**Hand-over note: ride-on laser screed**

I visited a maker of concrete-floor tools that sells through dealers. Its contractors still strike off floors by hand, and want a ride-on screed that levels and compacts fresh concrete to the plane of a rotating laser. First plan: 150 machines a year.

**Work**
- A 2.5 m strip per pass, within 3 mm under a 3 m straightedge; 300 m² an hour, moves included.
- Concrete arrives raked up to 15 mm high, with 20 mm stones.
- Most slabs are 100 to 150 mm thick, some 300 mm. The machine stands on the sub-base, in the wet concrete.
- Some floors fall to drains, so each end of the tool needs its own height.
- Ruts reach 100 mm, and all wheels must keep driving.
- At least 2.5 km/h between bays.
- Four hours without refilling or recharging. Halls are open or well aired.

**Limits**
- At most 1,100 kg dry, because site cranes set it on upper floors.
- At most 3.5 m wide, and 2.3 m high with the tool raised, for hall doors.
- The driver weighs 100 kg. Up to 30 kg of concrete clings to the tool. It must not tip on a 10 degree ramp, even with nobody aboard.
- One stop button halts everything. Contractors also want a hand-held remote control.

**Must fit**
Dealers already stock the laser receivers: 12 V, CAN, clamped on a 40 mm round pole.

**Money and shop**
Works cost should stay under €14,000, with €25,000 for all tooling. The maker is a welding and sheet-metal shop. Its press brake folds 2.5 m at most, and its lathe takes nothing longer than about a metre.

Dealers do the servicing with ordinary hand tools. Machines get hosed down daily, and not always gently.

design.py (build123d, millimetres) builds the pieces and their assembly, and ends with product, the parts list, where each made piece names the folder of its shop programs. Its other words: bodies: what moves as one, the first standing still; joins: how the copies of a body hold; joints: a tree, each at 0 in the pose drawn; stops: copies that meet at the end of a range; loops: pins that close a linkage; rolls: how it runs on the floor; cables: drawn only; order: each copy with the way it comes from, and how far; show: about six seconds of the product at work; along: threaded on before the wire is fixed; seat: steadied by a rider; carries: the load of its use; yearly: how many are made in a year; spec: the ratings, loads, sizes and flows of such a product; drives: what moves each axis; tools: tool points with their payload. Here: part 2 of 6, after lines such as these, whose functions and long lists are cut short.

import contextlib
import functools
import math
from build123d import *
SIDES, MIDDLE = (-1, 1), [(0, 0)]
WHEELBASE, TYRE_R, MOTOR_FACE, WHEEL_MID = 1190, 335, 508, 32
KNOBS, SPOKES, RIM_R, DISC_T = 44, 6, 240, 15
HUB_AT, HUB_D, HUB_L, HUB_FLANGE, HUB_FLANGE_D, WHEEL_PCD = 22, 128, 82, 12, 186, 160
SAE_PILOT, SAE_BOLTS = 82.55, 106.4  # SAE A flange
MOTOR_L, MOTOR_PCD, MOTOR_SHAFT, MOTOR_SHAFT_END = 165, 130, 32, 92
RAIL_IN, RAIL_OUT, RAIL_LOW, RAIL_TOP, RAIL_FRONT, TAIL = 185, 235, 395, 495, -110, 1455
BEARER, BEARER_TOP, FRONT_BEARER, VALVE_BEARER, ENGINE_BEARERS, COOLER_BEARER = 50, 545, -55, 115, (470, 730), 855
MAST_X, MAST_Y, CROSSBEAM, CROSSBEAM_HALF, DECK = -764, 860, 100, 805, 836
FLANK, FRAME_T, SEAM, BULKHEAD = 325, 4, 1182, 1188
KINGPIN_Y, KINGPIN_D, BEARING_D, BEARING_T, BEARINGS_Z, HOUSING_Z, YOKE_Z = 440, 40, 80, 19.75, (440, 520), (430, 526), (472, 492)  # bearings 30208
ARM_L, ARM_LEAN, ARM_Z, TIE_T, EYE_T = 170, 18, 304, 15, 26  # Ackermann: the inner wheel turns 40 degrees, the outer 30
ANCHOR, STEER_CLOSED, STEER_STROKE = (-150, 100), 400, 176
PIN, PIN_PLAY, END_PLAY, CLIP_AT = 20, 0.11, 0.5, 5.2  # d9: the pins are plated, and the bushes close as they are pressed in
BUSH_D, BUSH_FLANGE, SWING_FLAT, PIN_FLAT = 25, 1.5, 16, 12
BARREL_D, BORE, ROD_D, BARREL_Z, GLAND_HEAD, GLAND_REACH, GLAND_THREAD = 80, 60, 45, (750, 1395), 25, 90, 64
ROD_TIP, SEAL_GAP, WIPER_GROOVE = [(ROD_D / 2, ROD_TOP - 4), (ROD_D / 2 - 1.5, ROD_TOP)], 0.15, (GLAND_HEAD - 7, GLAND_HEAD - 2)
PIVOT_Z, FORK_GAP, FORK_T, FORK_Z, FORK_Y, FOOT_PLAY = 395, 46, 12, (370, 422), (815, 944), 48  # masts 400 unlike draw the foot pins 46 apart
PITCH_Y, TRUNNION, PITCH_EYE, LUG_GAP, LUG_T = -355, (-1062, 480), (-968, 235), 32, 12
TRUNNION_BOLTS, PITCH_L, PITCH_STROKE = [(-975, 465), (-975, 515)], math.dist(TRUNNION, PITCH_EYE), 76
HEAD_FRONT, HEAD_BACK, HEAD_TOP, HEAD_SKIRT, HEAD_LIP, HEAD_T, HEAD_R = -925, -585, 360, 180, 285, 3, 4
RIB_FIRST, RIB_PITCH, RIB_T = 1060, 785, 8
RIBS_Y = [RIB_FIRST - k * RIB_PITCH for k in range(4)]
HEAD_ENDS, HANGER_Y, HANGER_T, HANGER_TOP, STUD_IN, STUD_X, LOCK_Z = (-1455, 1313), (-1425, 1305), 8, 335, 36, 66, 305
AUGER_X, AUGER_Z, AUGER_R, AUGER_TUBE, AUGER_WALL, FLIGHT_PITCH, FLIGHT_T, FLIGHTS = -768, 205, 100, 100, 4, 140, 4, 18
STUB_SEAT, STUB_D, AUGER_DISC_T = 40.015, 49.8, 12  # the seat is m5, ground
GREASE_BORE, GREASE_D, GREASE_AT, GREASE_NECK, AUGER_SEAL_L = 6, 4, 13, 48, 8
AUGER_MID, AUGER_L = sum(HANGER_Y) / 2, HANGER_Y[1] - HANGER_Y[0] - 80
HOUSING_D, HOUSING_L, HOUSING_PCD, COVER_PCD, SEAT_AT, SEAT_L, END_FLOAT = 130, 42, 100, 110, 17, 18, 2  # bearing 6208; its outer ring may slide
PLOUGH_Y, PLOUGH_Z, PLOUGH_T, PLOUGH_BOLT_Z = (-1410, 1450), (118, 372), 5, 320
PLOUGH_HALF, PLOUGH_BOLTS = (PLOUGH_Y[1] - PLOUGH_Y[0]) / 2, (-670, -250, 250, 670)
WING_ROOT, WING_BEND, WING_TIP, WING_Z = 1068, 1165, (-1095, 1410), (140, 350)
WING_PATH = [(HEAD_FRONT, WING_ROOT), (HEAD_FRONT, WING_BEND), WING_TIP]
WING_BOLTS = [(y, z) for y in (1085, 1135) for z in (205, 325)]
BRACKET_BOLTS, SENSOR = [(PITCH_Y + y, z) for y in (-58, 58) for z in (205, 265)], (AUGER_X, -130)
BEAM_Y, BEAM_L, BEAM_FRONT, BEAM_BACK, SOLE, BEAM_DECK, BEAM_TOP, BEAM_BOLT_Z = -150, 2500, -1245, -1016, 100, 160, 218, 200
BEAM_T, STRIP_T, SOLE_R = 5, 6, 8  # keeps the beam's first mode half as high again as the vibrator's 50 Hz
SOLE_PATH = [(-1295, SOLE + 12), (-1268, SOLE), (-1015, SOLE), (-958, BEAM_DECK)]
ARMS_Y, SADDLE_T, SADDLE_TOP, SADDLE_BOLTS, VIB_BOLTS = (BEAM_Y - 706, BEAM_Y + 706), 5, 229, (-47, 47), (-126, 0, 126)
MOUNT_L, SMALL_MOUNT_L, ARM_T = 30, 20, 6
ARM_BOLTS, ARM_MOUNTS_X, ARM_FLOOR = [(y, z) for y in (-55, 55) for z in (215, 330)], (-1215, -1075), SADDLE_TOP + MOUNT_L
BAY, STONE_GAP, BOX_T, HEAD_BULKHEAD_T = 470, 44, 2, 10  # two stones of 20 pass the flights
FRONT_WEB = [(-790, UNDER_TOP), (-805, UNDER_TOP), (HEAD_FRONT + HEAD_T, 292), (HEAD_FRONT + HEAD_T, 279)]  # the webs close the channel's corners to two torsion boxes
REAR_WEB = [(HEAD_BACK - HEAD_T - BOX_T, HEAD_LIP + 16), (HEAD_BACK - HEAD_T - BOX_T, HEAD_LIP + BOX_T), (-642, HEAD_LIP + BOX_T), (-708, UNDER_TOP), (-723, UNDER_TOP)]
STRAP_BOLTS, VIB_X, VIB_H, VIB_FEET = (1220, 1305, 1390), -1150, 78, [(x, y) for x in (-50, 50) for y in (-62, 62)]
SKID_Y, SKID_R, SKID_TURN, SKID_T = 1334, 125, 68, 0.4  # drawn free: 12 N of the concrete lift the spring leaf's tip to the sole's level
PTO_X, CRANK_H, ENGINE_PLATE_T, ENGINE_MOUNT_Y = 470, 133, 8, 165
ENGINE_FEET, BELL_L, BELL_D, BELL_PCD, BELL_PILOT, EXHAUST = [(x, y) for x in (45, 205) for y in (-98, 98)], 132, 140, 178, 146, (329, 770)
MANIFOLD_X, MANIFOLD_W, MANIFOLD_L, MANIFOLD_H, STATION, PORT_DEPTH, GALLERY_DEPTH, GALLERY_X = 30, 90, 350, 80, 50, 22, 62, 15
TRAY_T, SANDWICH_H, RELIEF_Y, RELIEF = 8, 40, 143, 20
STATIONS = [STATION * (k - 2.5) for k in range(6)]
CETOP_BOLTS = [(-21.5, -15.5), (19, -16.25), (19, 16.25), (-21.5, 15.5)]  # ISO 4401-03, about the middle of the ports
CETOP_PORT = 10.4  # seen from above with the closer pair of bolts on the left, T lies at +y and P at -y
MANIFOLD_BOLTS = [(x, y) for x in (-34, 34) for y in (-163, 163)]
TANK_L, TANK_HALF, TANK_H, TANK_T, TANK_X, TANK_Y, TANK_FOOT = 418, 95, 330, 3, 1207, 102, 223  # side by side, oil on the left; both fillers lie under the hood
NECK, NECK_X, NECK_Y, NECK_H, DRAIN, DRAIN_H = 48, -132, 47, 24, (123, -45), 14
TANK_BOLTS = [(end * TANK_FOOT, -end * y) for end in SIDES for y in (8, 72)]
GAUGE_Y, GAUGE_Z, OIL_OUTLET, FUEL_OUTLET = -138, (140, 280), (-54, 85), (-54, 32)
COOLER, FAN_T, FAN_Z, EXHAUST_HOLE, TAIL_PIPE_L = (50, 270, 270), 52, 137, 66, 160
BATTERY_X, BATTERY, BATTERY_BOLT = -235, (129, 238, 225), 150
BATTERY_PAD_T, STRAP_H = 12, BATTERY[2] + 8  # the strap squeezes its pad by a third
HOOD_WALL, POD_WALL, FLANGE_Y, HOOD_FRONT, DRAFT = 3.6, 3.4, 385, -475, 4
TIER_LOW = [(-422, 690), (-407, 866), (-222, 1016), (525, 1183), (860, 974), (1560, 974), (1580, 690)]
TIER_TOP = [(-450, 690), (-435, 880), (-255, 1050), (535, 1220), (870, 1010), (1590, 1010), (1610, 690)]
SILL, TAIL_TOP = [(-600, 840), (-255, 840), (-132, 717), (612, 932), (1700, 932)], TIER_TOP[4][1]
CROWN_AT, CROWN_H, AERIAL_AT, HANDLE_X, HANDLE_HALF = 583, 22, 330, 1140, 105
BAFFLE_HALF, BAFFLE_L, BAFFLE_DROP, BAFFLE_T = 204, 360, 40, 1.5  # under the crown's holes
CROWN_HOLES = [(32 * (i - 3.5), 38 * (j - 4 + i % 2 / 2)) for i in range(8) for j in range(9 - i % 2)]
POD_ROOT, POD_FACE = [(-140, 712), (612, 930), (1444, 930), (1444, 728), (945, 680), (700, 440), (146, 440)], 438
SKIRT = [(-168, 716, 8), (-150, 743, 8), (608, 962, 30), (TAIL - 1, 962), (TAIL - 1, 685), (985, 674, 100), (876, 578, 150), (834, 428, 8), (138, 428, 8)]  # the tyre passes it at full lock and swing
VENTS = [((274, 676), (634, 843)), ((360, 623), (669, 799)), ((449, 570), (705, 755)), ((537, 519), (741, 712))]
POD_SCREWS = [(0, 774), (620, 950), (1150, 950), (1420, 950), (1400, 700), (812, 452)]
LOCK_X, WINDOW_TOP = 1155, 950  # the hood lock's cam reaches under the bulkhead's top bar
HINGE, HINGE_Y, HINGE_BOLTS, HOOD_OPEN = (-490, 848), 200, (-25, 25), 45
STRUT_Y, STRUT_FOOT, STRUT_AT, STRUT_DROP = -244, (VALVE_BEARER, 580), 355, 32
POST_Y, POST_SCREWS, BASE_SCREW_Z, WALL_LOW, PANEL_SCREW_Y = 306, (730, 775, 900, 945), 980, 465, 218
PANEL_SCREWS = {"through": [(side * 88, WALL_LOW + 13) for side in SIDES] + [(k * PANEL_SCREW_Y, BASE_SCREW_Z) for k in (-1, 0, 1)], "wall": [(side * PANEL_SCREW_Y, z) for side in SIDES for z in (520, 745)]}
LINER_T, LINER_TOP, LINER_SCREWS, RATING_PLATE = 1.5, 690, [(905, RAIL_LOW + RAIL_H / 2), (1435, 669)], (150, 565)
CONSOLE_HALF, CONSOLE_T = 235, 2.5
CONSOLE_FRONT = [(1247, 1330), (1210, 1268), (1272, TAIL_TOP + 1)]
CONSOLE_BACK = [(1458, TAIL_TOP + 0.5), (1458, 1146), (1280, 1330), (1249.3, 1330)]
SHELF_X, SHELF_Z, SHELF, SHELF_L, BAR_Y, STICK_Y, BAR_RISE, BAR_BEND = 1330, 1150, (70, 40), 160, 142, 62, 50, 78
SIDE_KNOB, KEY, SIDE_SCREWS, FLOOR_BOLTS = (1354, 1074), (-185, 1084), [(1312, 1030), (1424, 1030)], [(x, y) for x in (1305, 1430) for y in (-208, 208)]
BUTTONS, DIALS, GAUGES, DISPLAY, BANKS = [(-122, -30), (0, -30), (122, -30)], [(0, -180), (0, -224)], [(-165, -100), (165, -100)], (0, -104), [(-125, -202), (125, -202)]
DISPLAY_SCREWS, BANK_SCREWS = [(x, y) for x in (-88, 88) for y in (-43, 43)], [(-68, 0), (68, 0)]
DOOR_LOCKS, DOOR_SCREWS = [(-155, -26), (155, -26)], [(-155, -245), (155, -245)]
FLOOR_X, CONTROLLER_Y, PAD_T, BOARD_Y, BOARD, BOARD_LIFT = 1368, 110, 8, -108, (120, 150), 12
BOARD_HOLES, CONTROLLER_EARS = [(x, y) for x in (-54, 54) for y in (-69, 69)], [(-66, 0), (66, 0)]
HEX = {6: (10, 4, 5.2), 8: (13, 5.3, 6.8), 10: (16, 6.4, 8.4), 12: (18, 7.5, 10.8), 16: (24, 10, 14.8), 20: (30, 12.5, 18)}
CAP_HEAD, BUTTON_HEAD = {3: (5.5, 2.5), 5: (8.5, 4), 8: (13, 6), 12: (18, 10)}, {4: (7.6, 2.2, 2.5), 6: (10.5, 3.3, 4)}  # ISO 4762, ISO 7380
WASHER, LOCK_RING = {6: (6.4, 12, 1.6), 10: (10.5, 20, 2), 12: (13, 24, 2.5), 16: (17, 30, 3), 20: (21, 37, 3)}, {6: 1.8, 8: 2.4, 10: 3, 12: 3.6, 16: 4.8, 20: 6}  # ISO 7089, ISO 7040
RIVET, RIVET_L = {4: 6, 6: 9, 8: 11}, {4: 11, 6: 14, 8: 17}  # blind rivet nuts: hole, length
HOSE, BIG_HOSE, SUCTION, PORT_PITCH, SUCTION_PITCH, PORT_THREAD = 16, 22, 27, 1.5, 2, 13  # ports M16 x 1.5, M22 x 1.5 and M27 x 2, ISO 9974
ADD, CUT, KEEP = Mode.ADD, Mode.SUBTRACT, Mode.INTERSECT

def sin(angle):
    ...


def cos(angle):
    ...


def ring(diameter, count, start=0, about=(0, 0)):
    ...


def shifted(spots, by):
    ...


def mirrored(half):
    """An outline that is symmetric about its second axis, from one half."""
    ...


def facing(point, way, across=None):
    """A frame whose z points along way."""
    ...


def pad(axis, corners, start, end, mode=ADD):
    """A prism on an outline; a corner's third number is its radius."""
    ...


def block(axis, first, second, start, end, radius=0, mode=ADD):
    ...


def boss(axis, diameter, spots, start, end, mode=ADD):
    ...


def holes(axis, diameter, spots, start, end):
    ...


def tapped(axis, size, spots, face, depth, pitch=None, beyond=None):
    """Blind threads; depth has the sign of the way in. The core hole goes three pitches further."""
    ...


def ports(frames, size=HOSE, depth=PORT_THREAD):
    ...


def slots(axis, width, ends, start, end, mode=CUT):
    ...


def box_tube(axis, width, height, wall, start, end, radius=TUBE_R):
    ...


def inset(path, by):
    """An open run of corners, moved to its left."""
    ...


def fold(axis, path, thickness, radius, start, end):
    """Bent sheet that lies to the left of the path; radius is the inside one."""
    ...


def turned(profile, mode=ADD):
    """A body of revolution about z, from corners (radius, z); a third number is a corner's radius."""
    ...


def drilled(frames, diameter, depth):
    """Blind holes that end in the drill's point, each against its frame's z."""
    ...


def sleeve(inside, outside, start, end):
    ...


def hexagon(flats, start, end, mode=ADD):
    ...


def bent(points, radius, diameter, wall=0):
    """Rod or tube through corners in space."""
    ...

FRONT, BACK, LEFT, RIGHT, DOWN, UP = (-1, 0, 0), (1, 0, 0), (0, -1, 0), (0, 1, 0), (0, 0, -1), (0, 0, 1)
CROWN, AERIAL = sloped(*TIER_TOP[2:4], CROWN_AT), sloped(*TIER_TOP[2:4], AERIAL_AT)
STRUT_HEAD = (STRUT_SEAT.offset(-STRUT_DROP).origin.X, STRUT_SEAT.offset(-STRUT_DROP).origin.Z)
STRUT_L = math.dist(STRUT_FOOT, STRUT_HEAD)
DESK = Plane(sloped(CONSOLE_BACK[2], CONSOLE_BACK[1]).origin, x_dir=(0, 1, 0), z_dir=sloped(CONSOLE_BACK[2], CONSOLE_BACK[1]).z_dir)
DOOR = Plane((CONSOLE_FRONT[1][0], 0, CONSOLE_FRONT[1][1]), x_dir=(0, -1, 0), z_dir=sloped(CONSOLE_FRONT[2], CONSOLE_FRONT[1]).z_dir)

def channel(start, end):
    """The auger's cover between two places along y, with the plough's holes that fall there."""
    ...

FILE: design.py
def make_left_head_end():
    with BuildPart() as end:
        channel(HEAD_ENDS[0], RIBS_Y[-1])
        holes("z", 17.5, [(AUGER_X + side * STUD_X, HANGER_Y[0] + STUD_IN) for side in SIDES], HEAD_TOP - HEAD_T, HEAD_TOP)
    return end.part


def make_right_head_end():
    tip = PLOUGH_Y[1] - 8
    with BuildPart() as end:
        channel(RIBS_Y[0], tip)
        pad("z", [(HEAD_FRONT - 1, HEAD_ENDS[1]), (-700, HEAD_ENDS[1]), (HEAD_BACK - 20, tip), (HEAD_FRONT - 1, tip)], HEAD_SKIRT, HEAD_TOP, CUT)
        block("x", (WING_BEND, tip), (HEAD_SKIRT - 1, HEAD_LIP), HEAD_FRONT, HEAD_FRONT + HEAD_T, mode=CUT)
        holes("x", 11, WING_BOLTS, HEAD_FRONT, HEAD_FRONT + HEAD_T)
        holes("z", 17.5, [(AUGER_X + side * STUD_X, HANGER_Y[1] - STUD_IN) for side in SIDES], HEAD_TOP - HEAD_T, HEAD_TOP)
    return end.part


def make_head_rib():
    with BuildPart() as rib:
        pad("y", [(HEAD_FRONT, HEAD_SKIRT), (HEAD_FRONT, HEAD_TOP, HEAD_R + HEAD_T), (HEAD_BACK - 20, HEAD_TOP), (HEAD_BACK - 40, HEAD_TOP + 16), (HEAD_FRONT - 14, HEAD_TOP + 16, 20), (HEAD_FRONT - 14, HEAD_SKIRT)], -RIB_T / 2, RIB_T / 2)
    return rib.part


def make_head_end_plate():
    front, back = HEAD_FRONT + HEAD_T + 0.2, HEAD_BACK - HEAD_T - 0.2
    with BuildPart() as plate:
        pad("y", [(front, HEAD_LIP), (back, HEAD_LIP), (back, HEAD_TOP - HEAD_T, 5), (front, HEAD_TOP - HEAD_T, 5)], -4, 4)
        slots("y", 13.5, [((AUGER_X, LOCK_Z - 6), (AUGER_X, LOCK_Z + 6))], -4, 4)
    return plate.part


def make_head_bulkhead():  # shuts the torsion boxes, ties them together, and backs the front wall and the plough
    front, back, top = HEAD_FRONT + HEAD_T, HEAD_BACK - HEAD_T - 0.2, HEAD_TOP - HEAD_T
    with BuildPart() as plate:
        pad("y", [(front, HEAD_SKIRT), (AUGER_X, HEAD_SKIRT), (AUGER_X, 240), (HEAD_BACK, 240), (HEAD_BACK, HEAD_LIP - 1), (back, HEAD_LIP - 1), (back, top, 5), (front, top, 5)], -HEAD_BULKHEAD_T / 2, HEAD_BULKHEAD_T / 2)
        holes("y", 2 * (AUGER_R + STONE_GAP), [(AUGER_X, AUGER_Z)], -HEAD_BULKHEAD_T, HEAD_BULKHEAD_T)
    return plate.part


def box_web(path):
    with BuildPart() as web:
        fold("y", path, BOX_T, BOX_T, (HEAD_BULKHEAD_T - BAY) / 2, (BAY - HEAD_BULKHEAD_T) / 2)
    return web.part


def make_front_web():
    return box_web(FRONT_WEB)


def make_rear_web():
    return box_web(REAR_WEB)


def make_head_lug():
    with BuildPart() as lug:
        pad("y", [(HEAD_FRONT + 10, HEAD_TOP), (HEAD_BACK - 10, HEAD_TOP), (HEAD_BACK - 10, PIVOT_Z + 24, 6), (HEAD_FRONT + 10, PIVOT_Z + 24, 16)], -FORK_T / 2, FORK_T / 2)
        holes("y", BUSH_D, [(MAST_X, PIVOT_Z)], -FORK_T, FORK_T)
    return lug.part


def make_head_stiffener():
    with BuildPart() as rib:
        pad("y", [(HEAD_FRONT + 10, HEAD_TOP), (HEAD_BACK - 10, HEAD_TOP), (HEAD_BACK - 10, HEAD_TOP + 45, 6), (MAST_X - 50, HEAD_TOP + 45, 20), (HEAD_FRONT + 10, HEAD_TOP + 22, 10)], -RIB_T / 2, RIB_T / 2)
    return rib.part


def make_plough():
    with BuildPart() as blade:
        fold("y", [(HEAD_BACK + 26, PLOUGH_Z[1] + 26), (HEAD_BACK, PLOUGH_Z[1]), (HEAD_BACK, PLOUGH_Z[0])], PLOUGH_T, 14, 0.5 - PLOUGH_HALF / 2, PLOUGH_HALF / 2 - 0.5)
        slots("x", 11, [((y, PLOUGH_BOLT_Z - 9), (y, PLOUGH_BOLT_Z + 9)) for y in PLOUGH_BOLTS], HEAD_BACK, HEAD_BACK + PLOUGH_T)
    return blade.part


def make_plough_end():
    top = PLOUGH_Z[1] + 26
    with BuildPart() as plate:
        pad("y", [(HEAD_BACK, PLOUGH_Z[0]), (HEAD_BACK + 30, PLOUGH_Z[0]), (HEAD_BACK + 30, top), (HEAD_BACK + 26, top), (HEAD_BACK, PLOUGH_Z[1], 14 + PLOUGH_T)], -1.5, 1.5)
    return plate.part


def make_wing():
    with BuildPart() as wing:
        fold("z", WING_PATH, 4, 4, *WING_Z)
        holes("x", 11, WING_BOLTS, HEAD_FRONT - 4, HEAD_FRONT)
    return wing.part


def make_wing_gusset():
    with BuildPart() as gusset:
        pad("z", [*WING_PATH, (HEAD_FRONT - 12, WING_ROOT)], 0, 4)
    return gusset.part


def make_hanger():
    """The bearing housing bears on z = 0; y is up from the auger's axis."""
    top = HANGER_TOP - AUGER_Z
    with BuildPart() as hanger:
        fold("x", [(top, -62), (top, 0), (-66, 0)], HANGER_T, 10, -90, 90)
        pad("z", mirrored([(66, -66, 50), (66, 40), (90, 80), (90, top + 1)]), -70, 1, KEEP)
        holes("z", 56, MIDDLE, -HANGER_T, 0)
        holes("z", 9, ring(HOUSING_PCD, 4, 45), -HANGER_T, 0)
        holes("z", 13.5, [(0, LOCK_Z - AUGER_Z)], -HANGER_T, 0)
        holes("y", 17.5, [(side * STUD_X, -STUD_IN) for side in SIDES], top - HANGER_T, top)
    return hanger.part


def make_auger_housing():
    r, seat, pilot = HOUSING_D / 2, SEAT_AT + SEAT_L, SAE_PILOT / 2 + 0.025
    with BuildPart() as housing:
        turned([(33, 0), (r - 1, 0), (r, 1), (r, HOUSING_L - 1), (r - 1, HOUSING_L), (pilot + 0.5, HOUSING_L), (pilot, HOUSING_L - 0.5), (pilot, seat), (40, seat), (40, SEAT_AT - END_FLOAT), (32.5, SEAT_AT - END_FLOAT), (32.5, 0.5)])
        tapped("z", 8, ring(HOUSING_PCD, 4, 45), 0, 16)
        tapped("z", 12, ring(SAE_BOLTS, 2), HOUSING_L, -20)
        tapped("z", 6, ring(COVER_PCD, 6, 30), HOUSING_L, -12)
    return housing.part


def make_bearing_cover():
    spigot = SEAT_AT + SEAT_L + END_FLOAT - HOUSING_L
    with BuildPart() as cover:
        turned([(36, spigot), (40.7, spigot), (41.2, spigot + 0.5), (41.2, 0), (HOUSING_D / 2, 0), (HOUSING_D / 2, 5), (HOUSING_D / 2 - 1, 6), (34, 6), (34, 22), (32, 24), (0, 24), (0, 2), (36, 2)])
        holes("z", 6.6, ring(COVER_PCD, 6, 30), 0, 6)
        holes("z", 6, MIDDLE, 0, 24)
    return cover.part


def make_auger_tube():
    with BuildPart() as tube:
        sleeve(AUGER_TUBE - 2 * AUGER_WALL, AUGER_TUBE, -AUGER_L / 2, AUGER_L / 2)
    return tube.part


def make_auger_disc():
    with BuildPart() as disc:
        sleeve(STUB_D + 0.4, AUGER_TUBE - 2 * AUGER_WALL - 0.4, -AUGER_DISC_T, 0)
    return disc.part


def make_flight():
    inner, mid = AUGER_TUBE / 2 + 0.15, (AUGER_TUBE / 2 + 0.15 + AUGER_R) / 2
    with BuildPart() as flight:
        with BuildLine() as path:
            Helix(FLIGHT_PITCH, FLIGHT_PITCH * 359 / 360, mid)
        with BuildSketch(Plane.XZ):
            with Locations((mid, 0)):
                Rectangle(AUGER_R - inner, FLIGHT_T)
        sweep(path=path.line, is_frenet=True)
    return flight.part


def make_auger_stub():
    """z = 0 lies at the hanger's face, as for the housing."""
    end, seat, r = SEAT_AT + SEAT_L - 0.5, STUB_SEAT / 2, STUB_D / 2
    with BuildPart() as stub:
        turned([(15, -75), (r - 1, -75), (r, -74), (r, SEAT_AT - 1), (r - 1, SEAT_AT), (seat, SEAT_AT), (seat, end - 1), (19, end), (13, end), (12.51, end - 0.5), (12.51, -15), (15, -15)])
        block("z", (0, 15.8), (-4, 4), -75, end, mode=CUT)  # keyway DIN 6885, 8 x 7
    return stub.part


def make_idler_stub():
    """Shuts the tube, and leads the nipple's grease past the sealed bearing to flush the seal, whose lip passes the neck's hole untouched."""
    end, seat, r, neck = SEAT_AT + SEAT_L - 0.5, STUB_SEAT / 2, STUB_D / 2, GREASE_NECK / 2
    with BuildPart() as stub:
        turned([(0, -75), (r - 1, -75), (r, -74), (r, GREASE_AT - 4.5), (neck, GREASE_AT - 2.5), (neck, SEAT_AT), (seat, SEAT_AT), (seat, end - 1), (19, end), (0, end)])
        drilled([Pos(0, 0, end)], GREASE_BORE, end - GREASE_AT + GREASE_D)
        holes("x", GREASE_D, [(0, GREASE_AT)], 0, r)
    return stub.part


def make_pitch_plate():
    with BuildPart() as plate:
        block("x", (PITCH_Y - 75, PITCH_Y + 75), (188, 282), -8, 0, 6)
        holes("x", 11, BRACKET_BOLTS, -8, 0)
    return plate.part


def make_pitch_ear():
    x, z = PITCH_EYE
    with BuildPart() as ear:
        pad("y", [(HEAD_FRONT - 8, z - 35), (HEAD_FRONT - 8, z + 35), (x - 22, z + 18, 20), (x - 22, z - 18, 20)], -FORK_T / 2, FORK_T / 2)
        holes("y", PIN, [PITCH_EYE], -FORK_T, FORK_T)
    return ear.part


# ---------------------------------------------------------------- vibrating beam
def make_beam_sole():
    with BuildPart() as sole:
        fold("y", SOLE_PATH, BEAM_T, SOLE_R, -BEAM_L / 2, BEAM_L / 2)
    return sole.part


def beam_strip(low, bolts):
    with BuildPart() as strip:
        block("x", (-BEAM_L / 2, BEAM_L / 2), (low, BEAM_TOP), 0, STRIP_T)
        holes("x", 11, [(y, BEAM_BOLT_Z) for y in bolts], 0, STRIP_T)
        holes("x", 9, [(arm - BEAM_Y + y, BEAM_BOLT_Z) for arm in ARMS_Y for y in SADDLE_BOLTS], 0, STRIP_T)
    return strip.part


def make_beam_front():
    return beam_strip(SOLE + BEAM_T, [*VIB_BOLTS, -STRAP_BOLTS[0], STRAP_BOLTS[0]])


def make_beam_upstand():
    return beam_strip(BEAM_DECK, VIB_BOLTS)


def make_beam_deck():
    with BuildPart() as deck:
        block("z", (BEAM_FRONT + STRIP_T, SOLE_PATH[-1][0] - 2.35 * BEAM_T), (-BEAM_L / 2, BEAM_L / 2), -BEAM_T, 0)
    return deck.part


def make_beam_end():
    with BuildPart() as end:
        pad("y", [(BEAM_FRONT, SOLE), (*SOLE_PATH[2], SOLE_R + BEAM_T), SOLE_PATH[3], (BEAM_FRONT, BEAM_DECK)], -1.5, 1.5)
    return end.part


def saddle(room, half):
    front, back = BEAM_FRONT - room - SADDLE_T, BEAM_BACK + room + SADDLE_T
    fold("y", [(back, BEAM_BOLT_Z - 18), (back, SADDLE_TOP), (front, SADDLE_TOP), (front, BEAM_BOLT_Z - 18)], SADDLE_T, SADDLE_T, -half, half)
    return front, back


def make_arm_saddle():
    with BuildPart() as plate:
        ends = saddle(SMALL_MOUNT_L, 64)
        holes("x", 9, [(y, BEAM_BOLT_Z) for y in SADDLE_BOLTS], *ends)
        holes("z", 11, [(x, 0) for x in ARM_MOUNTS_X], SADDLE_TOP - SADDLE_T, SADDLE_TOP)
    return plate.part


def make_vibrator_saddle():
    with BuildPart() as plate:
        ends = saddle(0.1, 145)
        holes("x", 11, [(y, BEAM_BOLT_Z) for y in VIB_BOLTS], *ends)
        holes("z", 11, shifted(VIB_FEET, (VIB_X, 0)), SADDLE_TOP - SADDLE_T, SADDLE_TOP)
    return plate.part


def make_arm_plate():
    with BuildPart() as plate:
        block("x", (-76, 76), (195, 350), -ARM_T, 0, 14)
        holes("x", 11, ARM_BOLTS, -ARM_T, 0)
    return plate.part


def make_arm_cheek():
    root = HEAD_FRONT - MOUNT_L - ARM_T
    with BuildPart() as cheek:
        pad("y", [(root, 205), (root, 345), (root - 20, 345), (BEAM_FRONT - 5, ARM_FLOOR + 22, 3), (BEAM_FRONT - 5, ARM_FLOOR), (root - 18, ARM_FLOOR, 25), (root - 18, 205, 4)], -ARM_T / 2, ARM_T / 2)
    return cheek.part


def make_arm_floor():
    with BuildPart() as floor:
        block("z", (BEAM_FRONT - 5, ARM_MOUNTS_X[1] + 40), (-28, 28), 0, ARM_T)
        holes("z", 11, [(x, 0) for x in ARM_MOUNTS_X], 0, ARM_T)
    return floor.part


def make_strap():
    spots = [(y - STRAP_BOLTS[1], 0) for y in STRAP_BOLTS]
    with BuildPart() as strap:
        block("x", (spots[0][0] - 22, spots[2][0] + 22), (-16, 16), -5, 0, 3)
        holes("x", 11, spots, -5, 0)
    return strap.part


def make_skid():
    centre = (-SKID_R, -18)
    on = lambda r, a: (centre[0] + r * cos(a), centre[1] - r * sin(a))
    with BuildPart() as skid:
        with BuildSketch(Plane.XZ):
            with BuildLine():
                Polyline(on(SKID_R, 0), (0, 16), (SKID_T, 16), on(SKID_R + SKID_T, 0))
                for r in (SKID_R, SKID_R + SKID_T):
                    ThreePointArc(on(r, 0), on(r, SKID_TURN / 2), on(r, SKID_TURN))
                Line(on(SKID_R, SKID_TURN), on(SKID_R + SKID_T, SKID_TURN))
            make_face()
        extrude(amount=78, both=True)
        holes("x", 11, [(side * (y - SKID_Y), 0) for y in STRAP_BOLTS[1:] for side in SIDES], -1, 3)
    return skid.part


# ---------------------------------------------------------------- power unit
def make_engine_plate():
    with BuildPart() as plate:
        block("z", (ENGINE_BEARERS[0] - 25, ENGINE_BEARERS[1] + 25), (-ENGINE_MOUNT_Y - 25, ENGINE_MOUNT_Y + 25), 0, ENGINE_PLATE_T, 15)
        holes("z", 11, shifted(ENGINE_FEET, (PTO_X, 0)) + [(x, side * ENGINE_MOUNT_Y) for x in ENGINE_BEARERS for side in SIDES], 0, ENGINE_PLATE_T)
        block("z", (PTO_X + 65, PTO_X + 155), (-110, 110), 0, ENGINE_PLATE_T, 20, CUT)
    return plate.part


GALLERY_MOUTHS = {(side, end): facing((side * GALLERY_X, end * MANIFOLD_L / 2, MANIFOLD_H - GALLERY_DEPTH), (0, end, 0)) for side in SIDES for end in SIDES}  # side -1: T, 1: P
WORK_PORTS = {(y, side): facing((side * MANIFOLD_W / 2, y, MANIFOLD_H - PORT_DEPTH), (side, 0, 0)) for y in STATIONS for side in SIDES}
RELIEF_PORT = facing((-MANIFOLD_W / 2, RELIEF_Y, MANIFOLD_H - GALLERY_DEPTH), FRONT)  # through T into P
MANIFOLD_DRILLINGS = [  # where, drill, depth, thread, its depth
    (list(GALLERY_MOUTHS.values()), BIG_HOSE - PORT_PITCH, MANIFOLD_L / 2 + 1, BIG_HOSE, PORT_THREAD),
    ([RELIEF_PORT], RELIEF - PORT_PITCH, 26, RELIEF, PORT_THREAD),
    ([RELIEF_PORT], 12.5, 54, 0, 0),
    (list(WORK_PORTS.values()), HOSE - PORT_PITCH, 17, HOSE, PORT_THREAD),
    (list(WORK_PORTS.values()), 8, 40, 0, 0),
    ([Pos(side * 8.75, y, MANIFOLD_H) for y, side in WORK_PORTS], 6, PORT_DEPTH, 0, 0),
    ([facing((0, y - side * CETOP_PORT, MANIFOLD_H), (-side * GALLERY_X, 0, GALLERY_DEPTH)) for y, side in WORK_PORTS], 6.3, 58, 0, 0),
    ([Pos(u, y + v, MANIFOLD_H) for y in STATIONS for u, v in CETOP_BOLTS], 4.2, 17, 5, 14),
    ([Pos(*spot, MANIFOLD_H) for spot in MANIFOLD_BOLTS], 9, MANIFOLD_H + 1, 0, 0),
]


def make_manifold():
    with BuildPart() as manifold:
        block("z", (-MANIFOLD_W / 2, MANIFOLD_W / 2), (-MANIFOLD_L / 2, MANIFOLD_L / 2), 0, MANIFOLD_H)
        for frames, size, depth, thread, length in MANIFOLD_DRILLINGS:
            drilled(frames, size, depth)
            if thread:
                ports(frames, thread, length)
    return manifold.part


def make_tank_floor():
    with BuildPart() as floor:
        block("z", (-TANK_FOOT - 11, TANK_FOOT + 11), (-TANK_HALF - 5, TANK_HALF + 5), 0, 3, 5)
        holes("z", 9, TANK_BOLTS, 0, 3)
        holes("z", 36.4, [DRAIN], 0, 3)
    return floor.part


def make_tank_baffle():
    """The returning oil runs round its far end to the strainer."""
    with BuildPart() as baffle:
        block("y", (TANK_T - TANK_L / 2, TANK_L / 2 - 70), (3, TANK_H - 40), -1, 1)
    return baffle.part


def tank_shell(gauge):
    half = TANK_L / 2
    with BuildPart() as shell:
        fold("y", [(half, 3), (half, TANK_H), (-half, TANK_H)], TANK_T, 4, TANK_T - TANK_HALF, TANK_HALF - TANK_T)
        holes("z", 56.4, [(NECK_X, side * NECK_Y) for side in SIDES], TANK_H - TANK_T, TANK_H)
        if gauge:
            holes("x", 13, [(GAUGE_Y + TANK_Y, z) for z in GAUGE_Z], 0, half)
    return shell.part


def make_oil_tank_shell():
    return tank_shell(gauge=True)


def make_fuel_tank_shell():
    return tank_shell(gauge=False)


def tank_front(hole, outlet):
    with BuildPart() as front:
        block("x", (TANK_T - TANK_HALF, TANK_HALF - TANK_T), (3, TANK_H - TANK_T), 0, TANK_T)
        holes("x", hole, [outlet], 0, TANK_T)
    return front.part


def make_tank_front():
    return tank_front(56.4, OIL_OUTLET)


def make_fuel_tank_front():
    return tank_front(36.4, FUEL_OUTLET)


def make_tank_end():
    half = TANK_L / 2
    with BuildPart() as end:
        pad("y", [(-half, 3), (half, 3), (half, TANK_H, 4 + TANK_T), (-half, TANK_H)], -TANK_T / 2, TANK_T / 2)
    return end.part


def weld_socket(thread, spigot, collar, height):
    with BuildPart() as socket:
        turned([(thread / 2, -TANK_T), (spigot / 2, -TANK_T), (spigot / 2, 0), (collar / 2, 0), (collar / 2, height - 1), (collar / 2 - 1, height), (thread / 2, height)])
    return socket.part


def make_tank_neck():
    return weld_socket(NECK, 56, 64, NECK_H)


def make_drain_socket():
    return weld_socket(BIG_HOSE, 36, 44, DRAIN_H)


def make_fuel_outlet():
    return weld_socket(HOSE, 36, 44, 20)


HOLD_DOWN = mirrored([(BATTERY_BOLT + 16, 3), (BATTERY[1] / 2 + 3.3, 3), (BATTERY[1] / 2 + 3.3, STRAP_H + 3)])


def make_battery_strap():
    with BuildPart() as strap:
        fold("x", HOLD_DOWN, 3, 5, -20, 20)
        holes("z", 9, [(0, side * BATTERY_BOLT) for side in SIDES], 0, 3)
    return strap.part


def make_battery_stop():
    with BuildPart() as bar:
        block("x", (-90, 90), (0, 25), -3, 3)
    return bar.part


def make_tail_pipe():
    with BuildPart() as pipe:
        sleeve(32, 35, 0, TAIL_PIPE_L)
    return pipe.part


def valleys(solid):
    """The sharp inside edges."""
    faces = {}
    for face in solid.faces():
        for edge in face.edges():
            faces.setdefault(edge, []).append(face)
    normals = {edge: [face.normal_at(edge @ 0.5) for face in pair] for edge, pair in faces.items() if len(pair) == 2}
    return [edge for edge, (a, b) in normals.items() if a.dot(b) < 0.99 and solid.is_inside(edge @ 0.5 + (a - b).normalized() * 0.3)]


def tier(profile, half, wall):
    """One of the hood's two steps, less a wall."""
    foot = profile[0][1]
    with BuildPart() as step:
        pad("y", inset(profile, -wall)[1:-1] + [(profile[-1][0] - wall, foot), (profile[0][0] + wall, foot)], -half - 10, half + 10)
        for side in SIDES:
            split(bisect_by=Plane((0, side * (half - wall), foot), z_dir=(0, -side * cos(DRAFT), -sin(DRAFT))))
        knees = [edge for edge in step.edges().filter_by(Axis.Y) if edge.center().Z > foot + 1]
        valley = next(edge.center() for edge in knees if edge.is_interior)
        fillet([edge for edge in knees if not edge.is_interior], 30 - wall)
        fillet(step.edges().filter_by(Axis.Y).sort_by_distance(valley)[0], 30 + wall)
        flanks = step.faces().sort_by(Axis.Y)
        fillet([edge for face in (flanks[0], flanks[-1]) for edge in face.edges() if edge.center().Z > foot + 1], 15 - wall)
    return step.part


def crown(wall):
    less = wall / cos(20)
    with BuildPart() as raised:
        with BuildSketch(CROWN.offset(-10)):
            RectangleRounded(330 - 2 * less, 390 - 2 * less, 32 - less)
        extrude(amount=CROWN_H + 10 - wall, taper=20)
        fillet(raised.faces().sort_by(Axis(CROWN.origin, CROWN.z_dir))[-1].edges(), 12 - wall)
    return raised.part


@functools.cache
def upper_body(wall):
    """Hood and tail deck as one solid on their sill: the outside, or with a wall the inside."""
    sill = inset(SILL, HOOD_WALL - wall)
    with BuildPart() as body:
        add([tier(TIER_LOW, 378, wall), tier(TIER_TOP, 318, wall), crown(wall)])
        pad("y", [sill[0], *[(*c, r) for c, r in zip(sill[1:-1], (24 - wall, 20 + wall, 30 - wall))], sill[-1], (sill[-1][0], 660), (sill[0][0], 660)], -480, 480)
        split(bisect_by=Plane.YZ.offset(TAIL + 45), keep=Keep.BOTTOM)
        fillet(valleys(body.part), 10 + wall)
    return body.part


@functools.cache
def upper_skin():
    return upper_body(0) - upper_body(HOOD_WALL)


def make_hood():
    with BuildPart() as hood:
        add(upper_skin())
        block("z", (HOOD_FRONT, SEAM), (-FLANGE_Y, FLANGE_Y), 670, 1300, mode=KEEP)
        holes(CROWN, 16, CROWN_HOLES, CROWN_H - 8, CROWN_H + 1)
        holes(AERIAL, 6.6, MIDDLE, -8, 1)
        holes("z", 22.5, [(LOCK_X, 0)], TAIL_TOP - 8, TAIL_TOP + 1)
        holes("z", 6.6, [(HANDLE_X, side * HANDLE_HALF) for side in SIDES], TAIL_TOP - 8, TAIL_TOP + 1)
        holes("z", 6.6, [(HINGE[0] + 28, side * HINGE_Y + y) for side in SIDES for y in HINGE_BOLTS], SILL[0][1] - 1, SILL[0][1] + 8)
    return hood.part


def make_tail_deck():
    with BuildPart() as deck:
        add(upper_skin())
        block("z", (BULKHEAD, TAIL - 0.5), (-FLANGE_Y, FLANGE_Y), 670, 1300, mode=KEEP)
        holes("z", 6.6, FLOOR_BOLTS, TAIL_TOP - 8, TAIL_TOP + 1)
        holes("z", 48, [(FLOOR_X, 0)], TAIL_TOP - 8, TAIL_TOP + 1)
    return deck.part


def facet(a, b, out, lean, wall, side):
    """A face of the pod through two corners of its side view, at a distance from the machine's middle, leaning in; the normal points into the pod."""
    run = Vector(b[0] - a[0], 0, b[1] - a[1]).normalized()
    normal = Vector(-run.Z, 0, run.X) * cos(lean) + Vector(0, side * sin(lean), 0)
    return Plane(Vector(a[0], side * out, a[1]) - normal * wall, z_dir=-normal)


@functools.cache
def pod_body(wall, side):
    """A side pod as one solid on its flange: the outside, or with a wall the inside."""
    tip, crest, top, tail, knee, heel, toe = POD_ROOT
    root, taper = FLANK + POD_WALL, Vector(sin(3.6), side * cos(3.6), 0)
    with BuildPart() as arch:
        block("y", (500, 1600), (300, 900), side * 310, side * 500)
        for a, b, lean in ((tail, knee, 30), (knee, heel, 23)):
            split(bisect_by=facet(a, b, root, lean, wall, side), keep=Keep.BOTTOM)
    with BuildPart() as pod:
        block("y", (-200, 1500), (400, 1000), side * 320, side * (POD_FACE - wall))
        for a, b, out, lean in ((tip, crest, root, 3), (crest, top, root, 3), (top, tail, root, 3), (heel, toe, root, 5), (toe, tip, root, 8), (tip, crest, 380, 29), (crest, top, 368, 29)):
            split(bisect_by=facet(a, b, out, lean, wall, side))
        split(bisect_by=Plane(Vector(660, side * POD_FACE, 0) - taper * wall, z_dir=-taper))
        add(arch.part, mode=CUT)
        fillet([edge for edge in pod.edges() if abs(edge.center().Y) > 321], 10 - wall)
        block("y", (-260, 1560), (330, 1040), side * 300, side * (root - wall))
        fillet(valleys(pod.part), 5 + wall)
    return pod.part


def side_pod(side):
    with BuildPart() as pod:
        add(pod_body(0, side))
        add(pod_body(POD_WALL, side), mode=CUT)
        pad("y", SKIRT, side * 320, side * 450, KEEP)
        slots("y", 18, VENTS, side * 400, side * 450)
        holes("y", 6.6, POD_SCREWS, side * 320, side * 332)
        if side > 0:
            holes("y", EXHAUST_HOLE, [EXHAUST], 400, 450)
    return pod.part


def make_left_pod():
    return side_pod(-1)


def make_right_pod():
    return side_pod(1)


def make_strut_bracket():
    with BuildPart() as bracket:
        fold("x", [(50, 0), (0, 0), (0, -STRUT_DROP - 14)], 4, 4, -40, 40)
        holes("y", 8.2, [(0, -STRUT_DROP)], 0, 4)
    return bracket.part


def make_splash_baffle():
    """Water runs forward on it; the air passes its two ends, of which the rear one has a lip."""
    with BuildPart() as baffle:
        fold("x", mirrored([(BAFFLE_HALF + 28, 0), (BAFFLE_HALF, 0), (BAFFLE_HALF, -BAFFLE_DROP)]), BAFFLE_T, 2, -BAFFLE_L / 2, BAFFLE_L / 2)
        block("x", (-BAFFLE_HALF, BAFFLE_HALF), (-BAFFLE_DROP - 0.5, 20 - BAFFLE_DROP), BAFFLE_L / 2 - BAFFLE_T, BAFFLE_L / 2)
    return baffle.part


def make_rear_wall():
    with BuildPart() as wall:
        pad("x", mirrored([(RAIL_OUT, WALL_LOW, 4), (RAIL_OUT, 685, 6), (FLANK + 5, 685, 6), (FLANK + 45, 740, 20), (FLANK + 45, SILL[-1][1], 6), (361, SILL[-1][1] + 4), (358, TIER_LOW[4][1], 15), (298, TIER_LOW[4][1], 7), (296, TAIL_TOP, 15)]), 0, 3)
        block("x", (-195, 195), (520, 950), 0, 3, 20, CUT)
        holes("x", 6.6, PANEL_SCREWS["through"] + [(side * POST_Y, z) for side in SIDES for z in POST_SCREWS], 0, 3)
        holes("x", RIVET[6], PANEL_SCREWS["wall"], 0, 3)
    return wall.part


def make_wall_lug():
    x, z = LINER_SCREWS[1]
    with BuildPart() as lug:
        block("y", (x - 14, TAIL), (z - 14, z + 14), -3, 3)
        holes("y", 6, [(x, z)], -3, 3)
    return lug.part


def make_arch_liner():
    """Shuts the rear wheel's arch inboard of the pod."""
    front, strip, back = COOLER_BEARER + BEARER / 2 + 5, TAIL - 36, TAIL - 0.5
    with BuildPart() as liner:
        pad("y", [(front, 428, 6), (932, 428, 6), (1052, 620, 90), (strip, 650, 4), (strip, RAIL_TOP + 2), (back, RAIL_TOP + 2), (back, LINER_TOP), (front, LINER_TOP, 6)], -LINER_T / 2, LINER_T / 2)
        holes("y", 6.6, LINER_SCREWS, -LINER_T, LINER_T)
    return liner.part


def make_rear_panel():
    with BuildPart() as panel:
        block("x", (-RAIL_OUT, RAIL_OUT), (WALL_LOW, TAIL_TOP - 8), 0, 1.5, 4)
        slots("x", 20, [[(GAUGE_Y, RAIL_TOP + z) for z in GAUGE_Z]], 0, 1.5)
        holes("x", 6.6, PANEL_SCREWS["through"] + PANEL_SCREWS["wall"], 0, 1.5)
    return panel.part

# ---------------------------------------------------------------- console
def make_console_base():
    top, low = TAIL_TOP - HOOD_WALL, BASE_SCREW_Z - 14
    with BuildPart() as base:
        fold("y", [(TAIL, low), (TAIL, top), (BULKHEAD + 3, top), (BULKHEAD + 3, low)], 3, 3, -240, 240)
        holes("x", RIVET[6], [(y, z) for y, z in PANEL_SCREWS["through"] if z > RAIL_TOP], BULKHEAD, TAIL)
        holes("z", RIVET[6], FLOOR_BOLTS, top - 3, top)
        holes("z", 48, [(FLOOR_X, 0)], top - 3, top)
    return base.part


def make_console_floor():
    half = CONSOLE_HALF - CONSOLE_T - 0.1
    with BuildPart() as floor:
        fold("x", [(-half, TAIL_TOP + 34), (-half, TAIL_TOP), (half, TAIL_TOP), (half, TAIL_TOP + 34)], 3, 3, FLOOR_X - 82, FLOOR_X + 82)
        holes("y", RIVET[6], SIDE_SCREWS, -half, half)
        for size, spots in ((6.6, FLOOR_BOLTS), (48, [(FLOOR_X, 0)]), (4.2, shifted(BOARD_HOLES, (FLOOR_X, BOARD_Y)))):
            holes("z", size, spots, TAIL_TOP, TAIL_TOP + 3)
    return floor.part


def make_controller_pad():
    with BuildPart() as plate:
        block("z", (-78, 78), (-55, 55), 0, PAD_T, 6)
        holes("z", 6, CONTROLLER_EARS, 0, PAD_T)
    return plate.part


def make_console_front():
    with BuildPart() as front:
        fold("y", CONSOLE_FRONT, CONSOLE_T, 4, CONSOLE_T - CONSOLE_HALF, CONSOLE_HALF - CONSOLE_T)
        block(DOOR, (-195, 195), (-228, -44), -CONSOLE_T, 0, 15, CUT)
        holes(DOOR, RIVET[6], DOOR_LOCKS + DOOR_SCREWS, -CONSOLE_T, 0)
    return front.part


def make_console_door():
    with BuildPart() as door:
        block("z", (-226, 226), (-258, -10), 0, 1.5, 5)
        holes("z", 6.6, DOOR_LOCKS + DOOR_SCREWS, 0, 1.5)
    return door.part


def make_console_desk():
    with BuildPart() as desk:
        fold("y", CONSOLE_BACK, CONSOLE_T, 12, CONSOLE_T - CONSOLE_HALF, CONSOLE_HALF - CONSOLE_T)
        holes(DESK, 22.5, BUTTONS + DIALS, -CONSOLE_T, 0)  # IEC 60947-5-1 buttons
        holes(DESK, 52.5, GAUGES, -CONSOLE_T, 0)
        for (x, y), (wide, high), screws in ((DISPLAY, (80, 40), DISPLAY_SCREWS), *[(bank, (60, 18), BANK_SCREWS) for bank in BANKS]):
            block(DESK, (x - wide, x + wide), (y - high, y + high), -CONSOLE_T, 0, 3, CUT)
            holes(DESK, RIVET[4], shifted(screws, (x, y)), -CONSOLE_T, 0)
        holes("x", 22.5, [KEY], CONSOLE_BACK[0][0] - CONSOLE_T, CONSOLE_BACK[0][0])
    return desk.part


def make_console_side():
    radius = 12 + CONSOLE_T
    with BuildPart() as side:
        pad("y", [CONSOLE_BACK[0], (*CONSOLE_BACK[1], radius), (*CONSOLE_BACK[2], radius), CONSOLE_FRONT[0], (*CONSOLE_FRONT[1], 4 + CONSOLE_T), (CONSOLE_FRONT[2][0], CONSOLE_BACK[0][1])], -CONSOLE_T / 2, CONSOLE_T / 2)
        holes("y", 22.5, [SIDE_KNOB, (SHELF_X, SHELF_Z)], -CONSOLE_T, CONSOLE_T)
        holes("y", 6.6, SIDE_SCREWS, -CONSOLE_T, CONSOLE_T)
    return side.part


def make_side_doubler():  # takes the pull on the handlebar
    with BuildPart() as plate:
        pad("y", [(1257, 1100, 4), (1420, 1100, 4), (1420, 1177, 4), (1340, 1260, 4), (1219, 1260, 4)], -2.5, 2.5)
        holes("y", 22.5, [(SHELF_X, SHELF_Z)], -2.5, 2.5)
    return plate.part


def make_shelf():
    """Along y from the console's side."""
    with BuildPart() as shelf:
        box_tube("y", *SHELF, 3, 0, SHELF_L, 4)
        holes("z", 24, [(0, STICK_Y)], SHELF[1] / 2 - 3, SHELF[1] / 2)
        holes("z", RIVET[4], [(0, STICK_Y - 24), (0, STICK_Y + 24)], SHELF[1] / 2 - 3, SHELF[1] / 2)
        holes("z", 22, [(0, BAR_Y)], -SHELF[1], SHELF[1])
    return shelf.part


def make_shelf_cap():
    with BuildPart() as cap:
        block("y", (-SHELF[0] / 2, SHELF[0] / 2), (-SHELF[1] / 2, SHELF[1] / 2), SHELF_L, SHELF_L + CONSOLE_T, 4)
    return cap.part


BAR_R, BAR_RUN = 33, 100
BAR_KNEE = (0, BAR_Y, SHELF[1] / 2 + BAR_RISE + BAR_R * math.tan(math.radians(BAR_BEND / 2)))
BAR_WAY = Vector(0, -sin(BAR_BEND), cos(BAR_BEND))
BAR_END = Vector(BAR_KNEE) + BAR_WAY * (BAR_RUN + BAR_R * math.tan(math.radians(BAR_BEND / 2)))
BAR = [(0, BAR_Y, -SHELF[1] / 2), BAR_KNEE, tuple(BAR_END)]


def make_handlebar():
    with BuildPart() as bar:
        bent(BAR, BAR_R, 22, 2)
    return bar.part


# ---------------------------------------------------------------- bought: fasteners, bearings, seals
def shank(size, length):
    lead = min(0.6, 0.12 * size)
    turned([(0, -length), (size / 2 - lead, -length), (size / 2, lead - length), (size / 2, 0), (0, 0)])


def hex_head(size, height):
    flats = HEX[size][0]
    r, edge = flats / 2, flats * 0.062
    hexagon(flats, 0, height)
    turned([(0, 0), (r, 0), (r + 2.5 * edge, 2 * edge), (r + 2.5 * edge, height - 2 * edge), (r, height), (0, height)] if height > 4.5 * edge else [(0, 0), (flats, 0), (r, height), (0, height)], KEEP)


def make_bolt(size, length):
    with BuildPart() as bolt:
        hex_head(size, HEX[size][1])
        shank(size, length)
    return bolt.part


def make_cap_screw(size, length):
    head, key = CAP_HEAD[size]
    with BuildPart() as screw:
        turned([(0, 0), (head / 2, 0), (head / 2, 0.9 * size), (head / 2 - 0.08 * size, size), (0, size)])
        hexagon(key, 0.45 * size, size, CUT)
        shank(size, length)
    return screw.part


def make_button_screw(size, length):
    head, height, key = BUTTON_HEAD[size]
    with BuildPart() as screw:
        turned([(0, 0), (head / 2, 0), (head / 2, 0.15 * height), (0.42 * head, 0.55 * height), (0.25 * head, height), (0, height)])
        hexagon(key, 0.35 * height, height, CUT)
        shank(size, length)
    return screw.part


def make_set_screw(size, length):
    with BuildPart() as screw:
        shank(size, length)
        hexagon(size / 2, -size / 2, 0, CUT)
    return screw.part


def make_nut(size, locking=False):
    flats, _, height = HEX[size]
    with BuildPart() as nut:
        hex_head(size, height)
        if locking:
            turned([(0, height), (0.47 * flats, height), (0.4 * flats, height + LOCK_RING[size]), (0, height + LOCK_RING[size])])
        holes("z", size, MIDDLE, 0, 2 * height)
    return nut.part


def make_rivet_nut(size):  # drawn without the bulge that it has once set
    with BuildPart() as nut:
        sleeve(size, RIVET[size], -RIVET_L[size], 0)
        holes("z", size + 0.2, MIDDLE, size + 2 - RIVET_L[size], 0)
    return nut.part


def make_dowel(diameter, length):
    with BuildPart() as dowel:
        turned([(0, 0), (diameter / 2 - 0.5, 0), (diameter / 2, 2), (diameter / 2, length - 2), (diameter / 2 - 0.5, length), (0, length)])
    return dowel.part


def make_ring(inside, outside, height):
    with BuildPart() as part:
        sleeve(inside, outside, 0, height)
    return part.part


def make_washer(size):
    return make_ring(*WASHER[size])


def make_o_ring(bore, cord):
    with BuildPart() as seal:
        Torus((bore + cord) / 2, cord / 2)
    return seal.part


def make_lip_seal(shaft, outside, height):
    r, rim = shaft / 2, outside / 2 + 0.15
    with BuildPart() as seal:
        turned([(rim, 0), (rim, height), (rim - 2.5, height), (rim - 2.5, 2), (r + 2.5, 2), (r + 2.5, height - 1), (r - 0.4, height - 1), (r - 0.4, height - 3), (r + 0.5, 0)])
    return seal.part


def make_wiper():
    r, high = ROD_D / 2 - 0.5, WIPER_GROOVE[1] - WIPER_GROOVE[0]
    with BuildPart() as wiper:
        turned([(r + 1, 0), (26.5, 0), (26.5, high), (25.2, high), (25.2, high + 2), (r + 1, high + 4), (r, high + 4), (r, high + 2)])
    return wiper.part


def make_flanged_bush(bore, outside, length, flange, collar):
    r = outside / 2 + 0.03  # s6
    with BuildPart() as bush:
        turned([(bore / 2, -length), (r - 0.5, -length), (r, 0.5 - length), (r, 0), (flange / 2, 0), (flange / 2, collar), (bore / 2, collar)])
    return bush.part


def make_bearing_cone():
    with BuildPart() as cone:
        turned([(20, 0), (31, 0), (36.2, 3.75), (32.4, 18), (20, 18)])
    return cone.part


def make_bearing_cup():
    with BuildPart() as cup:
        turned([(36.25, 3.75), (40, 3.75), (40, BEARING_T), (31.98, BEARING_T)])
    return cup.part


def make_inner_ring():
    with BuildPart() as race:
        turned([(20, 0), (26.3, 0), (26.3, 3), (32, 3), (35.5, 7), (35.5, 11), (32, 15), (26.3, 15), (26.3, SEAT_L), (20, SEAT_L)])
    return race.part


def make_outer_ring():
    with BuildPart() as race:
        turned([(26.6, 0.5), (34, 0.5), (34, 0), (40, 0), (40, SEAT_L), (34, SEAT_L), (34, 17.5), (26.6, 17.5), (26.6, 15.05), (32.03, 15.05), (35.55, 11.02), (35.55, 6.98), (32.03, 2.95), (26.6, 2.95)])
    return race.part


def make_dust_cap():
    with BuildPart() as cap:
        turned([(38, -5), (40, -5), (40.8, -4), (40.8, 0), (46, 0), (46, 3), (40, 3), (36, 16, 5), (0, 16), (0, 14), (34.5, 14, 4), (38, 2)])
    return cap.part


def make_r_clip():
    with BuildPart() as clip:
        bent([(24, 0, 0), (-44, 0, 0), (-44, 19, 0), (-20, 19, 0), (-11, 8.5, 0), (0, 13.6, 0), (12, 8.5, 0), (24, 15, 0)], 6, 4)
    return clip.part


def make_mount(size, diameter, length, stud):
    with BuildPart() as mount:
        r = diameter / 2
        turned([(0, 0), (r, 0), (r, 2), (r - 1.5, length / 2), (r, length - 2), (r, length), (0, length)])
        shank(size, stud)
        holes("z", size, MIDDLE, length - size - 4, length)
    return mount.part


def make_shoulder_screw():
    with BuildPart() as screw:
        turned([(0, -13), (4, -13), (4, 0), (4.98, 0), (4.98, 12), (8, 12), (8, 19), (0, 19)])
        hexagon(5, 15, 19, CUT)
    return screw.part


def make_grease_nipple():
    with BuildPart() as nipple:
        hexagon(7, 0, 4)
        turned([(0, -5.5), (3, -5.5), (3, 4), (2.2, 6), (3.2, 8), (3.2, 9), (2, 11), (0, 11)])
    return nipple.part


# ---------------------------------------------------------------- bought: wheels and hydraulics
MOTOR_PORTS = [facing((x, -60, -140), LEFT) for x in (-22, 22)]
AUGER_PORTS = [facing((x, 54, 84), RIGHT) for x in (-18, 18)]
STEER_PORTS = [facing((42, 0, z), BACK) for z in (110, 160)]
PITCH_PORTS = [facing((48, y, 140), BACK) for y in (-16, 16)]
PUMP_PORTS = [facing((0, side * 48, 66), (0, side, 0)) for side in SIDES]
DIVIDER_PORTS = [facing((x, y, 0), DOWN) for x, row in ((-45, (-125, -75, -25, 25, 75, 125)), (-15, (-150, -100, 100, 150))) for y in row]
DIVIDER_Z, DIVIDER_SCREWS = 405, [(y, z) for y, z in PANEL_SCREWS["through"] if z < RAIL_TOP]
COOLER_PORTS = [facing((0, side * 115, COOLER[2]), UP) for side in SIDES]
FILTER_PORT = facing((-48, 0, 30), FRONT)
VALVE_H, SOLENOID_END, SENSOR_L, DIVIDER_COIL = 48, 102, 50, (-115, 0, 29)
LOAD_PORT, STACK_H, STACK_SCREW = facing((44, 0, SANDWICH_H / 2), BACK), 2 * SANDWICH_H + VALVE_H, 140


def make_tyre():
    crown = lambda z: TYRE_R - z * z / 95
    carcass = [(249, 17), (251, 22), (270, 25), (284, 33), (300, 36), (313, 29), (322, 16)]
    with BuildPart() as tyre:
        turned([(r, -z) for r, z in reversed(carcass)] + carcass + [(325, 0)])
        knobs = []
        for row, (a, b) in enumerate(((-41, -29), (-24, -12), (-7, 7), (12, 24), (29, 41))):
            top = (TYRE_R, TYRE_R) if row == 2 else (crown(a), crown(b))
            section = Face(Wire.make_polygon([(top[0], 0, a), (top[1], 0, b), (top[1] - 20, 0, 0.8 * b), (top[0] - 20, 0, 0.8 * a)]))
            knob = Solid.revolve(section, 3.6, Axis.Z)
            knobs += [knob.rotate(Axis.Z, 360 / KNOBS * (k + row % 2 / 2) - 1.8) for k in range(KNOBS)]
        add(knobs)
    return tyre.part


def make_wheel_motor():
    with BuildPart() as case:
        turned([(0, -MOTOR_L), (48, -MOTOR_L), (52, 4 - MOTOR_L), (52, -108), (55, -108), (55, -62), (48, -56), (48, 0), (41.25, 0), (41.25, 6), (0, 6)])
        block("z", (-62, 62), (-62, 62), -20, 0, 16)
        block("z", (-40, 40), (-60, 0), -158, -122, 4)
        turned([(0, -60.2), (20.04, -60.2), (20.04, -30.1), (25.1, -30.1), (25.1, -19.9), (20.04, -19.9), (20.04, 6), (0, 6)], CUT)
        holes("z", 12, ring(MOTOR_PCD, 4, 45), -20, 0)
        ports(MOTOR_PORTS)
    return case.part


def make_wheel_motor_shaft():
    r = MOTOR_SHAFT / 2
    with BuildPart() as shaft:
        turned([(0, -60), (20, -60), (20, -30), (25, -30), (25, -20), (20, -20), (20, HUB_AT), (r, HUB_AT), (r, MOTOR_SHAFT_END - 1), (r - 1, MOTOR_SHAFT_END), (0, MOTOR_SHAFT_END)])
        block("z", (10, r + 3), (-4.99, 4.99), 30, 86)
        holes("z", 12, MIDDLE, MOTOR_SHAFT_END - 32, MOTOR_SHAFT_END)
    return shaft.part


def make_auger_motor():
    with BuildPart() as case:
        turned([(36, -7), (41.25, -7), (41.25, 24), (49, 32), (49, 116), (47.5, 116), (47.5, 118), (49, 118), (49, 154), (47.5, 154), (47.5, 156), (49, 156), (49, 174), (45, 178), (0, 178), (0, -5), (36, -5)])
        pad("z", [(-72, 0, 13), (0, -62, 44), (72, 0, 13), (0, 62, 44)], 0, 13)
        boss("z", 26, ring(SAE_BOLTS, 2), 0, 13)
        block("z", (-35, 35), (0, 54), 62, 106, 4)
        boss("z", 13, ring(70, 7, 90), 178, 184)
        holes("z", 21, ring(SAE_BOLTS, 2), 13, 184)
        holes("z", 13.5, ring(SAE_BOLTS, 2), 0, 13)
        turned([(0, -7), (12.54, -7), (12.54, 9.9), (17.6, 9.9), (17.6, 20.1), (12.54, 20.1), (12.54, 40.2), (0, 40.2)], CUT)
        ports(AUGER_PORTS)
    return case.part


def make_auger_motor_shaft():
    with BuildPart() as shaft:
        turned([(0, -52), (11.5, -52), (12.5, -51), (12.5, 10), (17.5, 10), (17.5, 20), (12.5, 20), (12.5, 40), (0, 40)])
        block("z", (8, 15.5), (-3.99, 3.99), -48, -12)
    return shaft.part


def eye(outside, thickness, bore, neck, reach):
    boss("y", outside, MIDDLE, -thickness / 2, thickness / 2)
    boss("z", neck, MIDDLE, *sorted((0, reach)))
    holes("y", bore, MIDDLE, -thickness, thickness)


def ram_room(bore, rod, start, end, mouth):
    turned([(0, start), (bore / 2, start), (bore / 2, end), (rod / 2 + 0.04, end), (rod / 2 + 0.04, mouth), (0, mouth)], CUT)


def ram(outside, thickness, pin, rod, bore, length, piston):
    """A piston rod from its eye."""
    with BuildPart() as part:
        eye(outside, thickness, pin, rod, -length)
        boss("z", bore - 0.08, MIDDLE, -length, piston - length)
    return part.part


def make_steering_cylinder():
    with BuildPart() as barrel:
        eye(44, EYE_T, PIN + 0.1, 24, 40)
        turned([(0, 38), (24.5, 38), (27.5, 41), (27.5, 328), (25.5, 330), (0, 330)])
        block("z", (0, 42), (-14, 14), 90, 180, 3)
        ram_room(45, 22, 52, 52 + 30 + STEER_STROKE, 330)
        ports(STEER_PORTS)
    return barrel.part


def make_steering_rod():
    return ram(44, EYE_T, PIN + 0.1, 22, 45, STEER_CLOSED - 52, 30)


def make_pitch_cylinder():
    with BuildPart() as barrel:
        turned([(0, -34), (24.5, -34), (27.5, -31), (27.5, 173), (25.5, 175), (0, 175)])
        boss("y", 34, MIDDLE, -LUG_GAP - LUG_T + 0.5, LUG_GAP + LUG_T - 0.5)
        boss("y", PIN - PIN_PLAY, MIDDLE, -LUG_GAP - 2 * LUG_T - 1, LUG_GAP + 2 * LUG_T + 1)
        block("z", (0, 48), (-30, 30), 122, 158, 3)
        ram_room(45, 25, 22, 22 + 26 + PITCH_STROKE, 175)
        ports(PITCH_PORTS)
    return barrel.part


def make_pitch_rod():
    return ram(40, EYE_T, PIN + 0.1, 25, 45, PITCH_L - 22 - PITCH_STROKE / 2, 26)


def make_gas_spring():
    lifted = Vector(STRUT_HEAD[0] - HINGE[0], STRUT_HEAD[1] - HINGE[1]).rotate(Axis.Z, HOOD_OPEN) + Vector(*HINGE)
    with BuildPart() as barrel:
        eye(20, 10, 10.1, 9, 25)
        boss("z", 20, MIDDLE, 24, 480)
        ram_room(17, 8, 28, 44 + (lifted - Vector(*STRUT_FOOT)).length - STRUT_L, 480)
    return barrel.part


def make_gas_spring_rod():
    return ram(20, 10, 10.1, 8, 17, STRUT_L - 32, 12)


def make_port_plug():
    with BuildPart() as plug:
        boss("z", 27, MIDDLE, 0, 5)
        shank(BIG_HOSE, PORT_THREAD - 1)
        hexagon(10, -3, 5, CUT)
    return plug.part
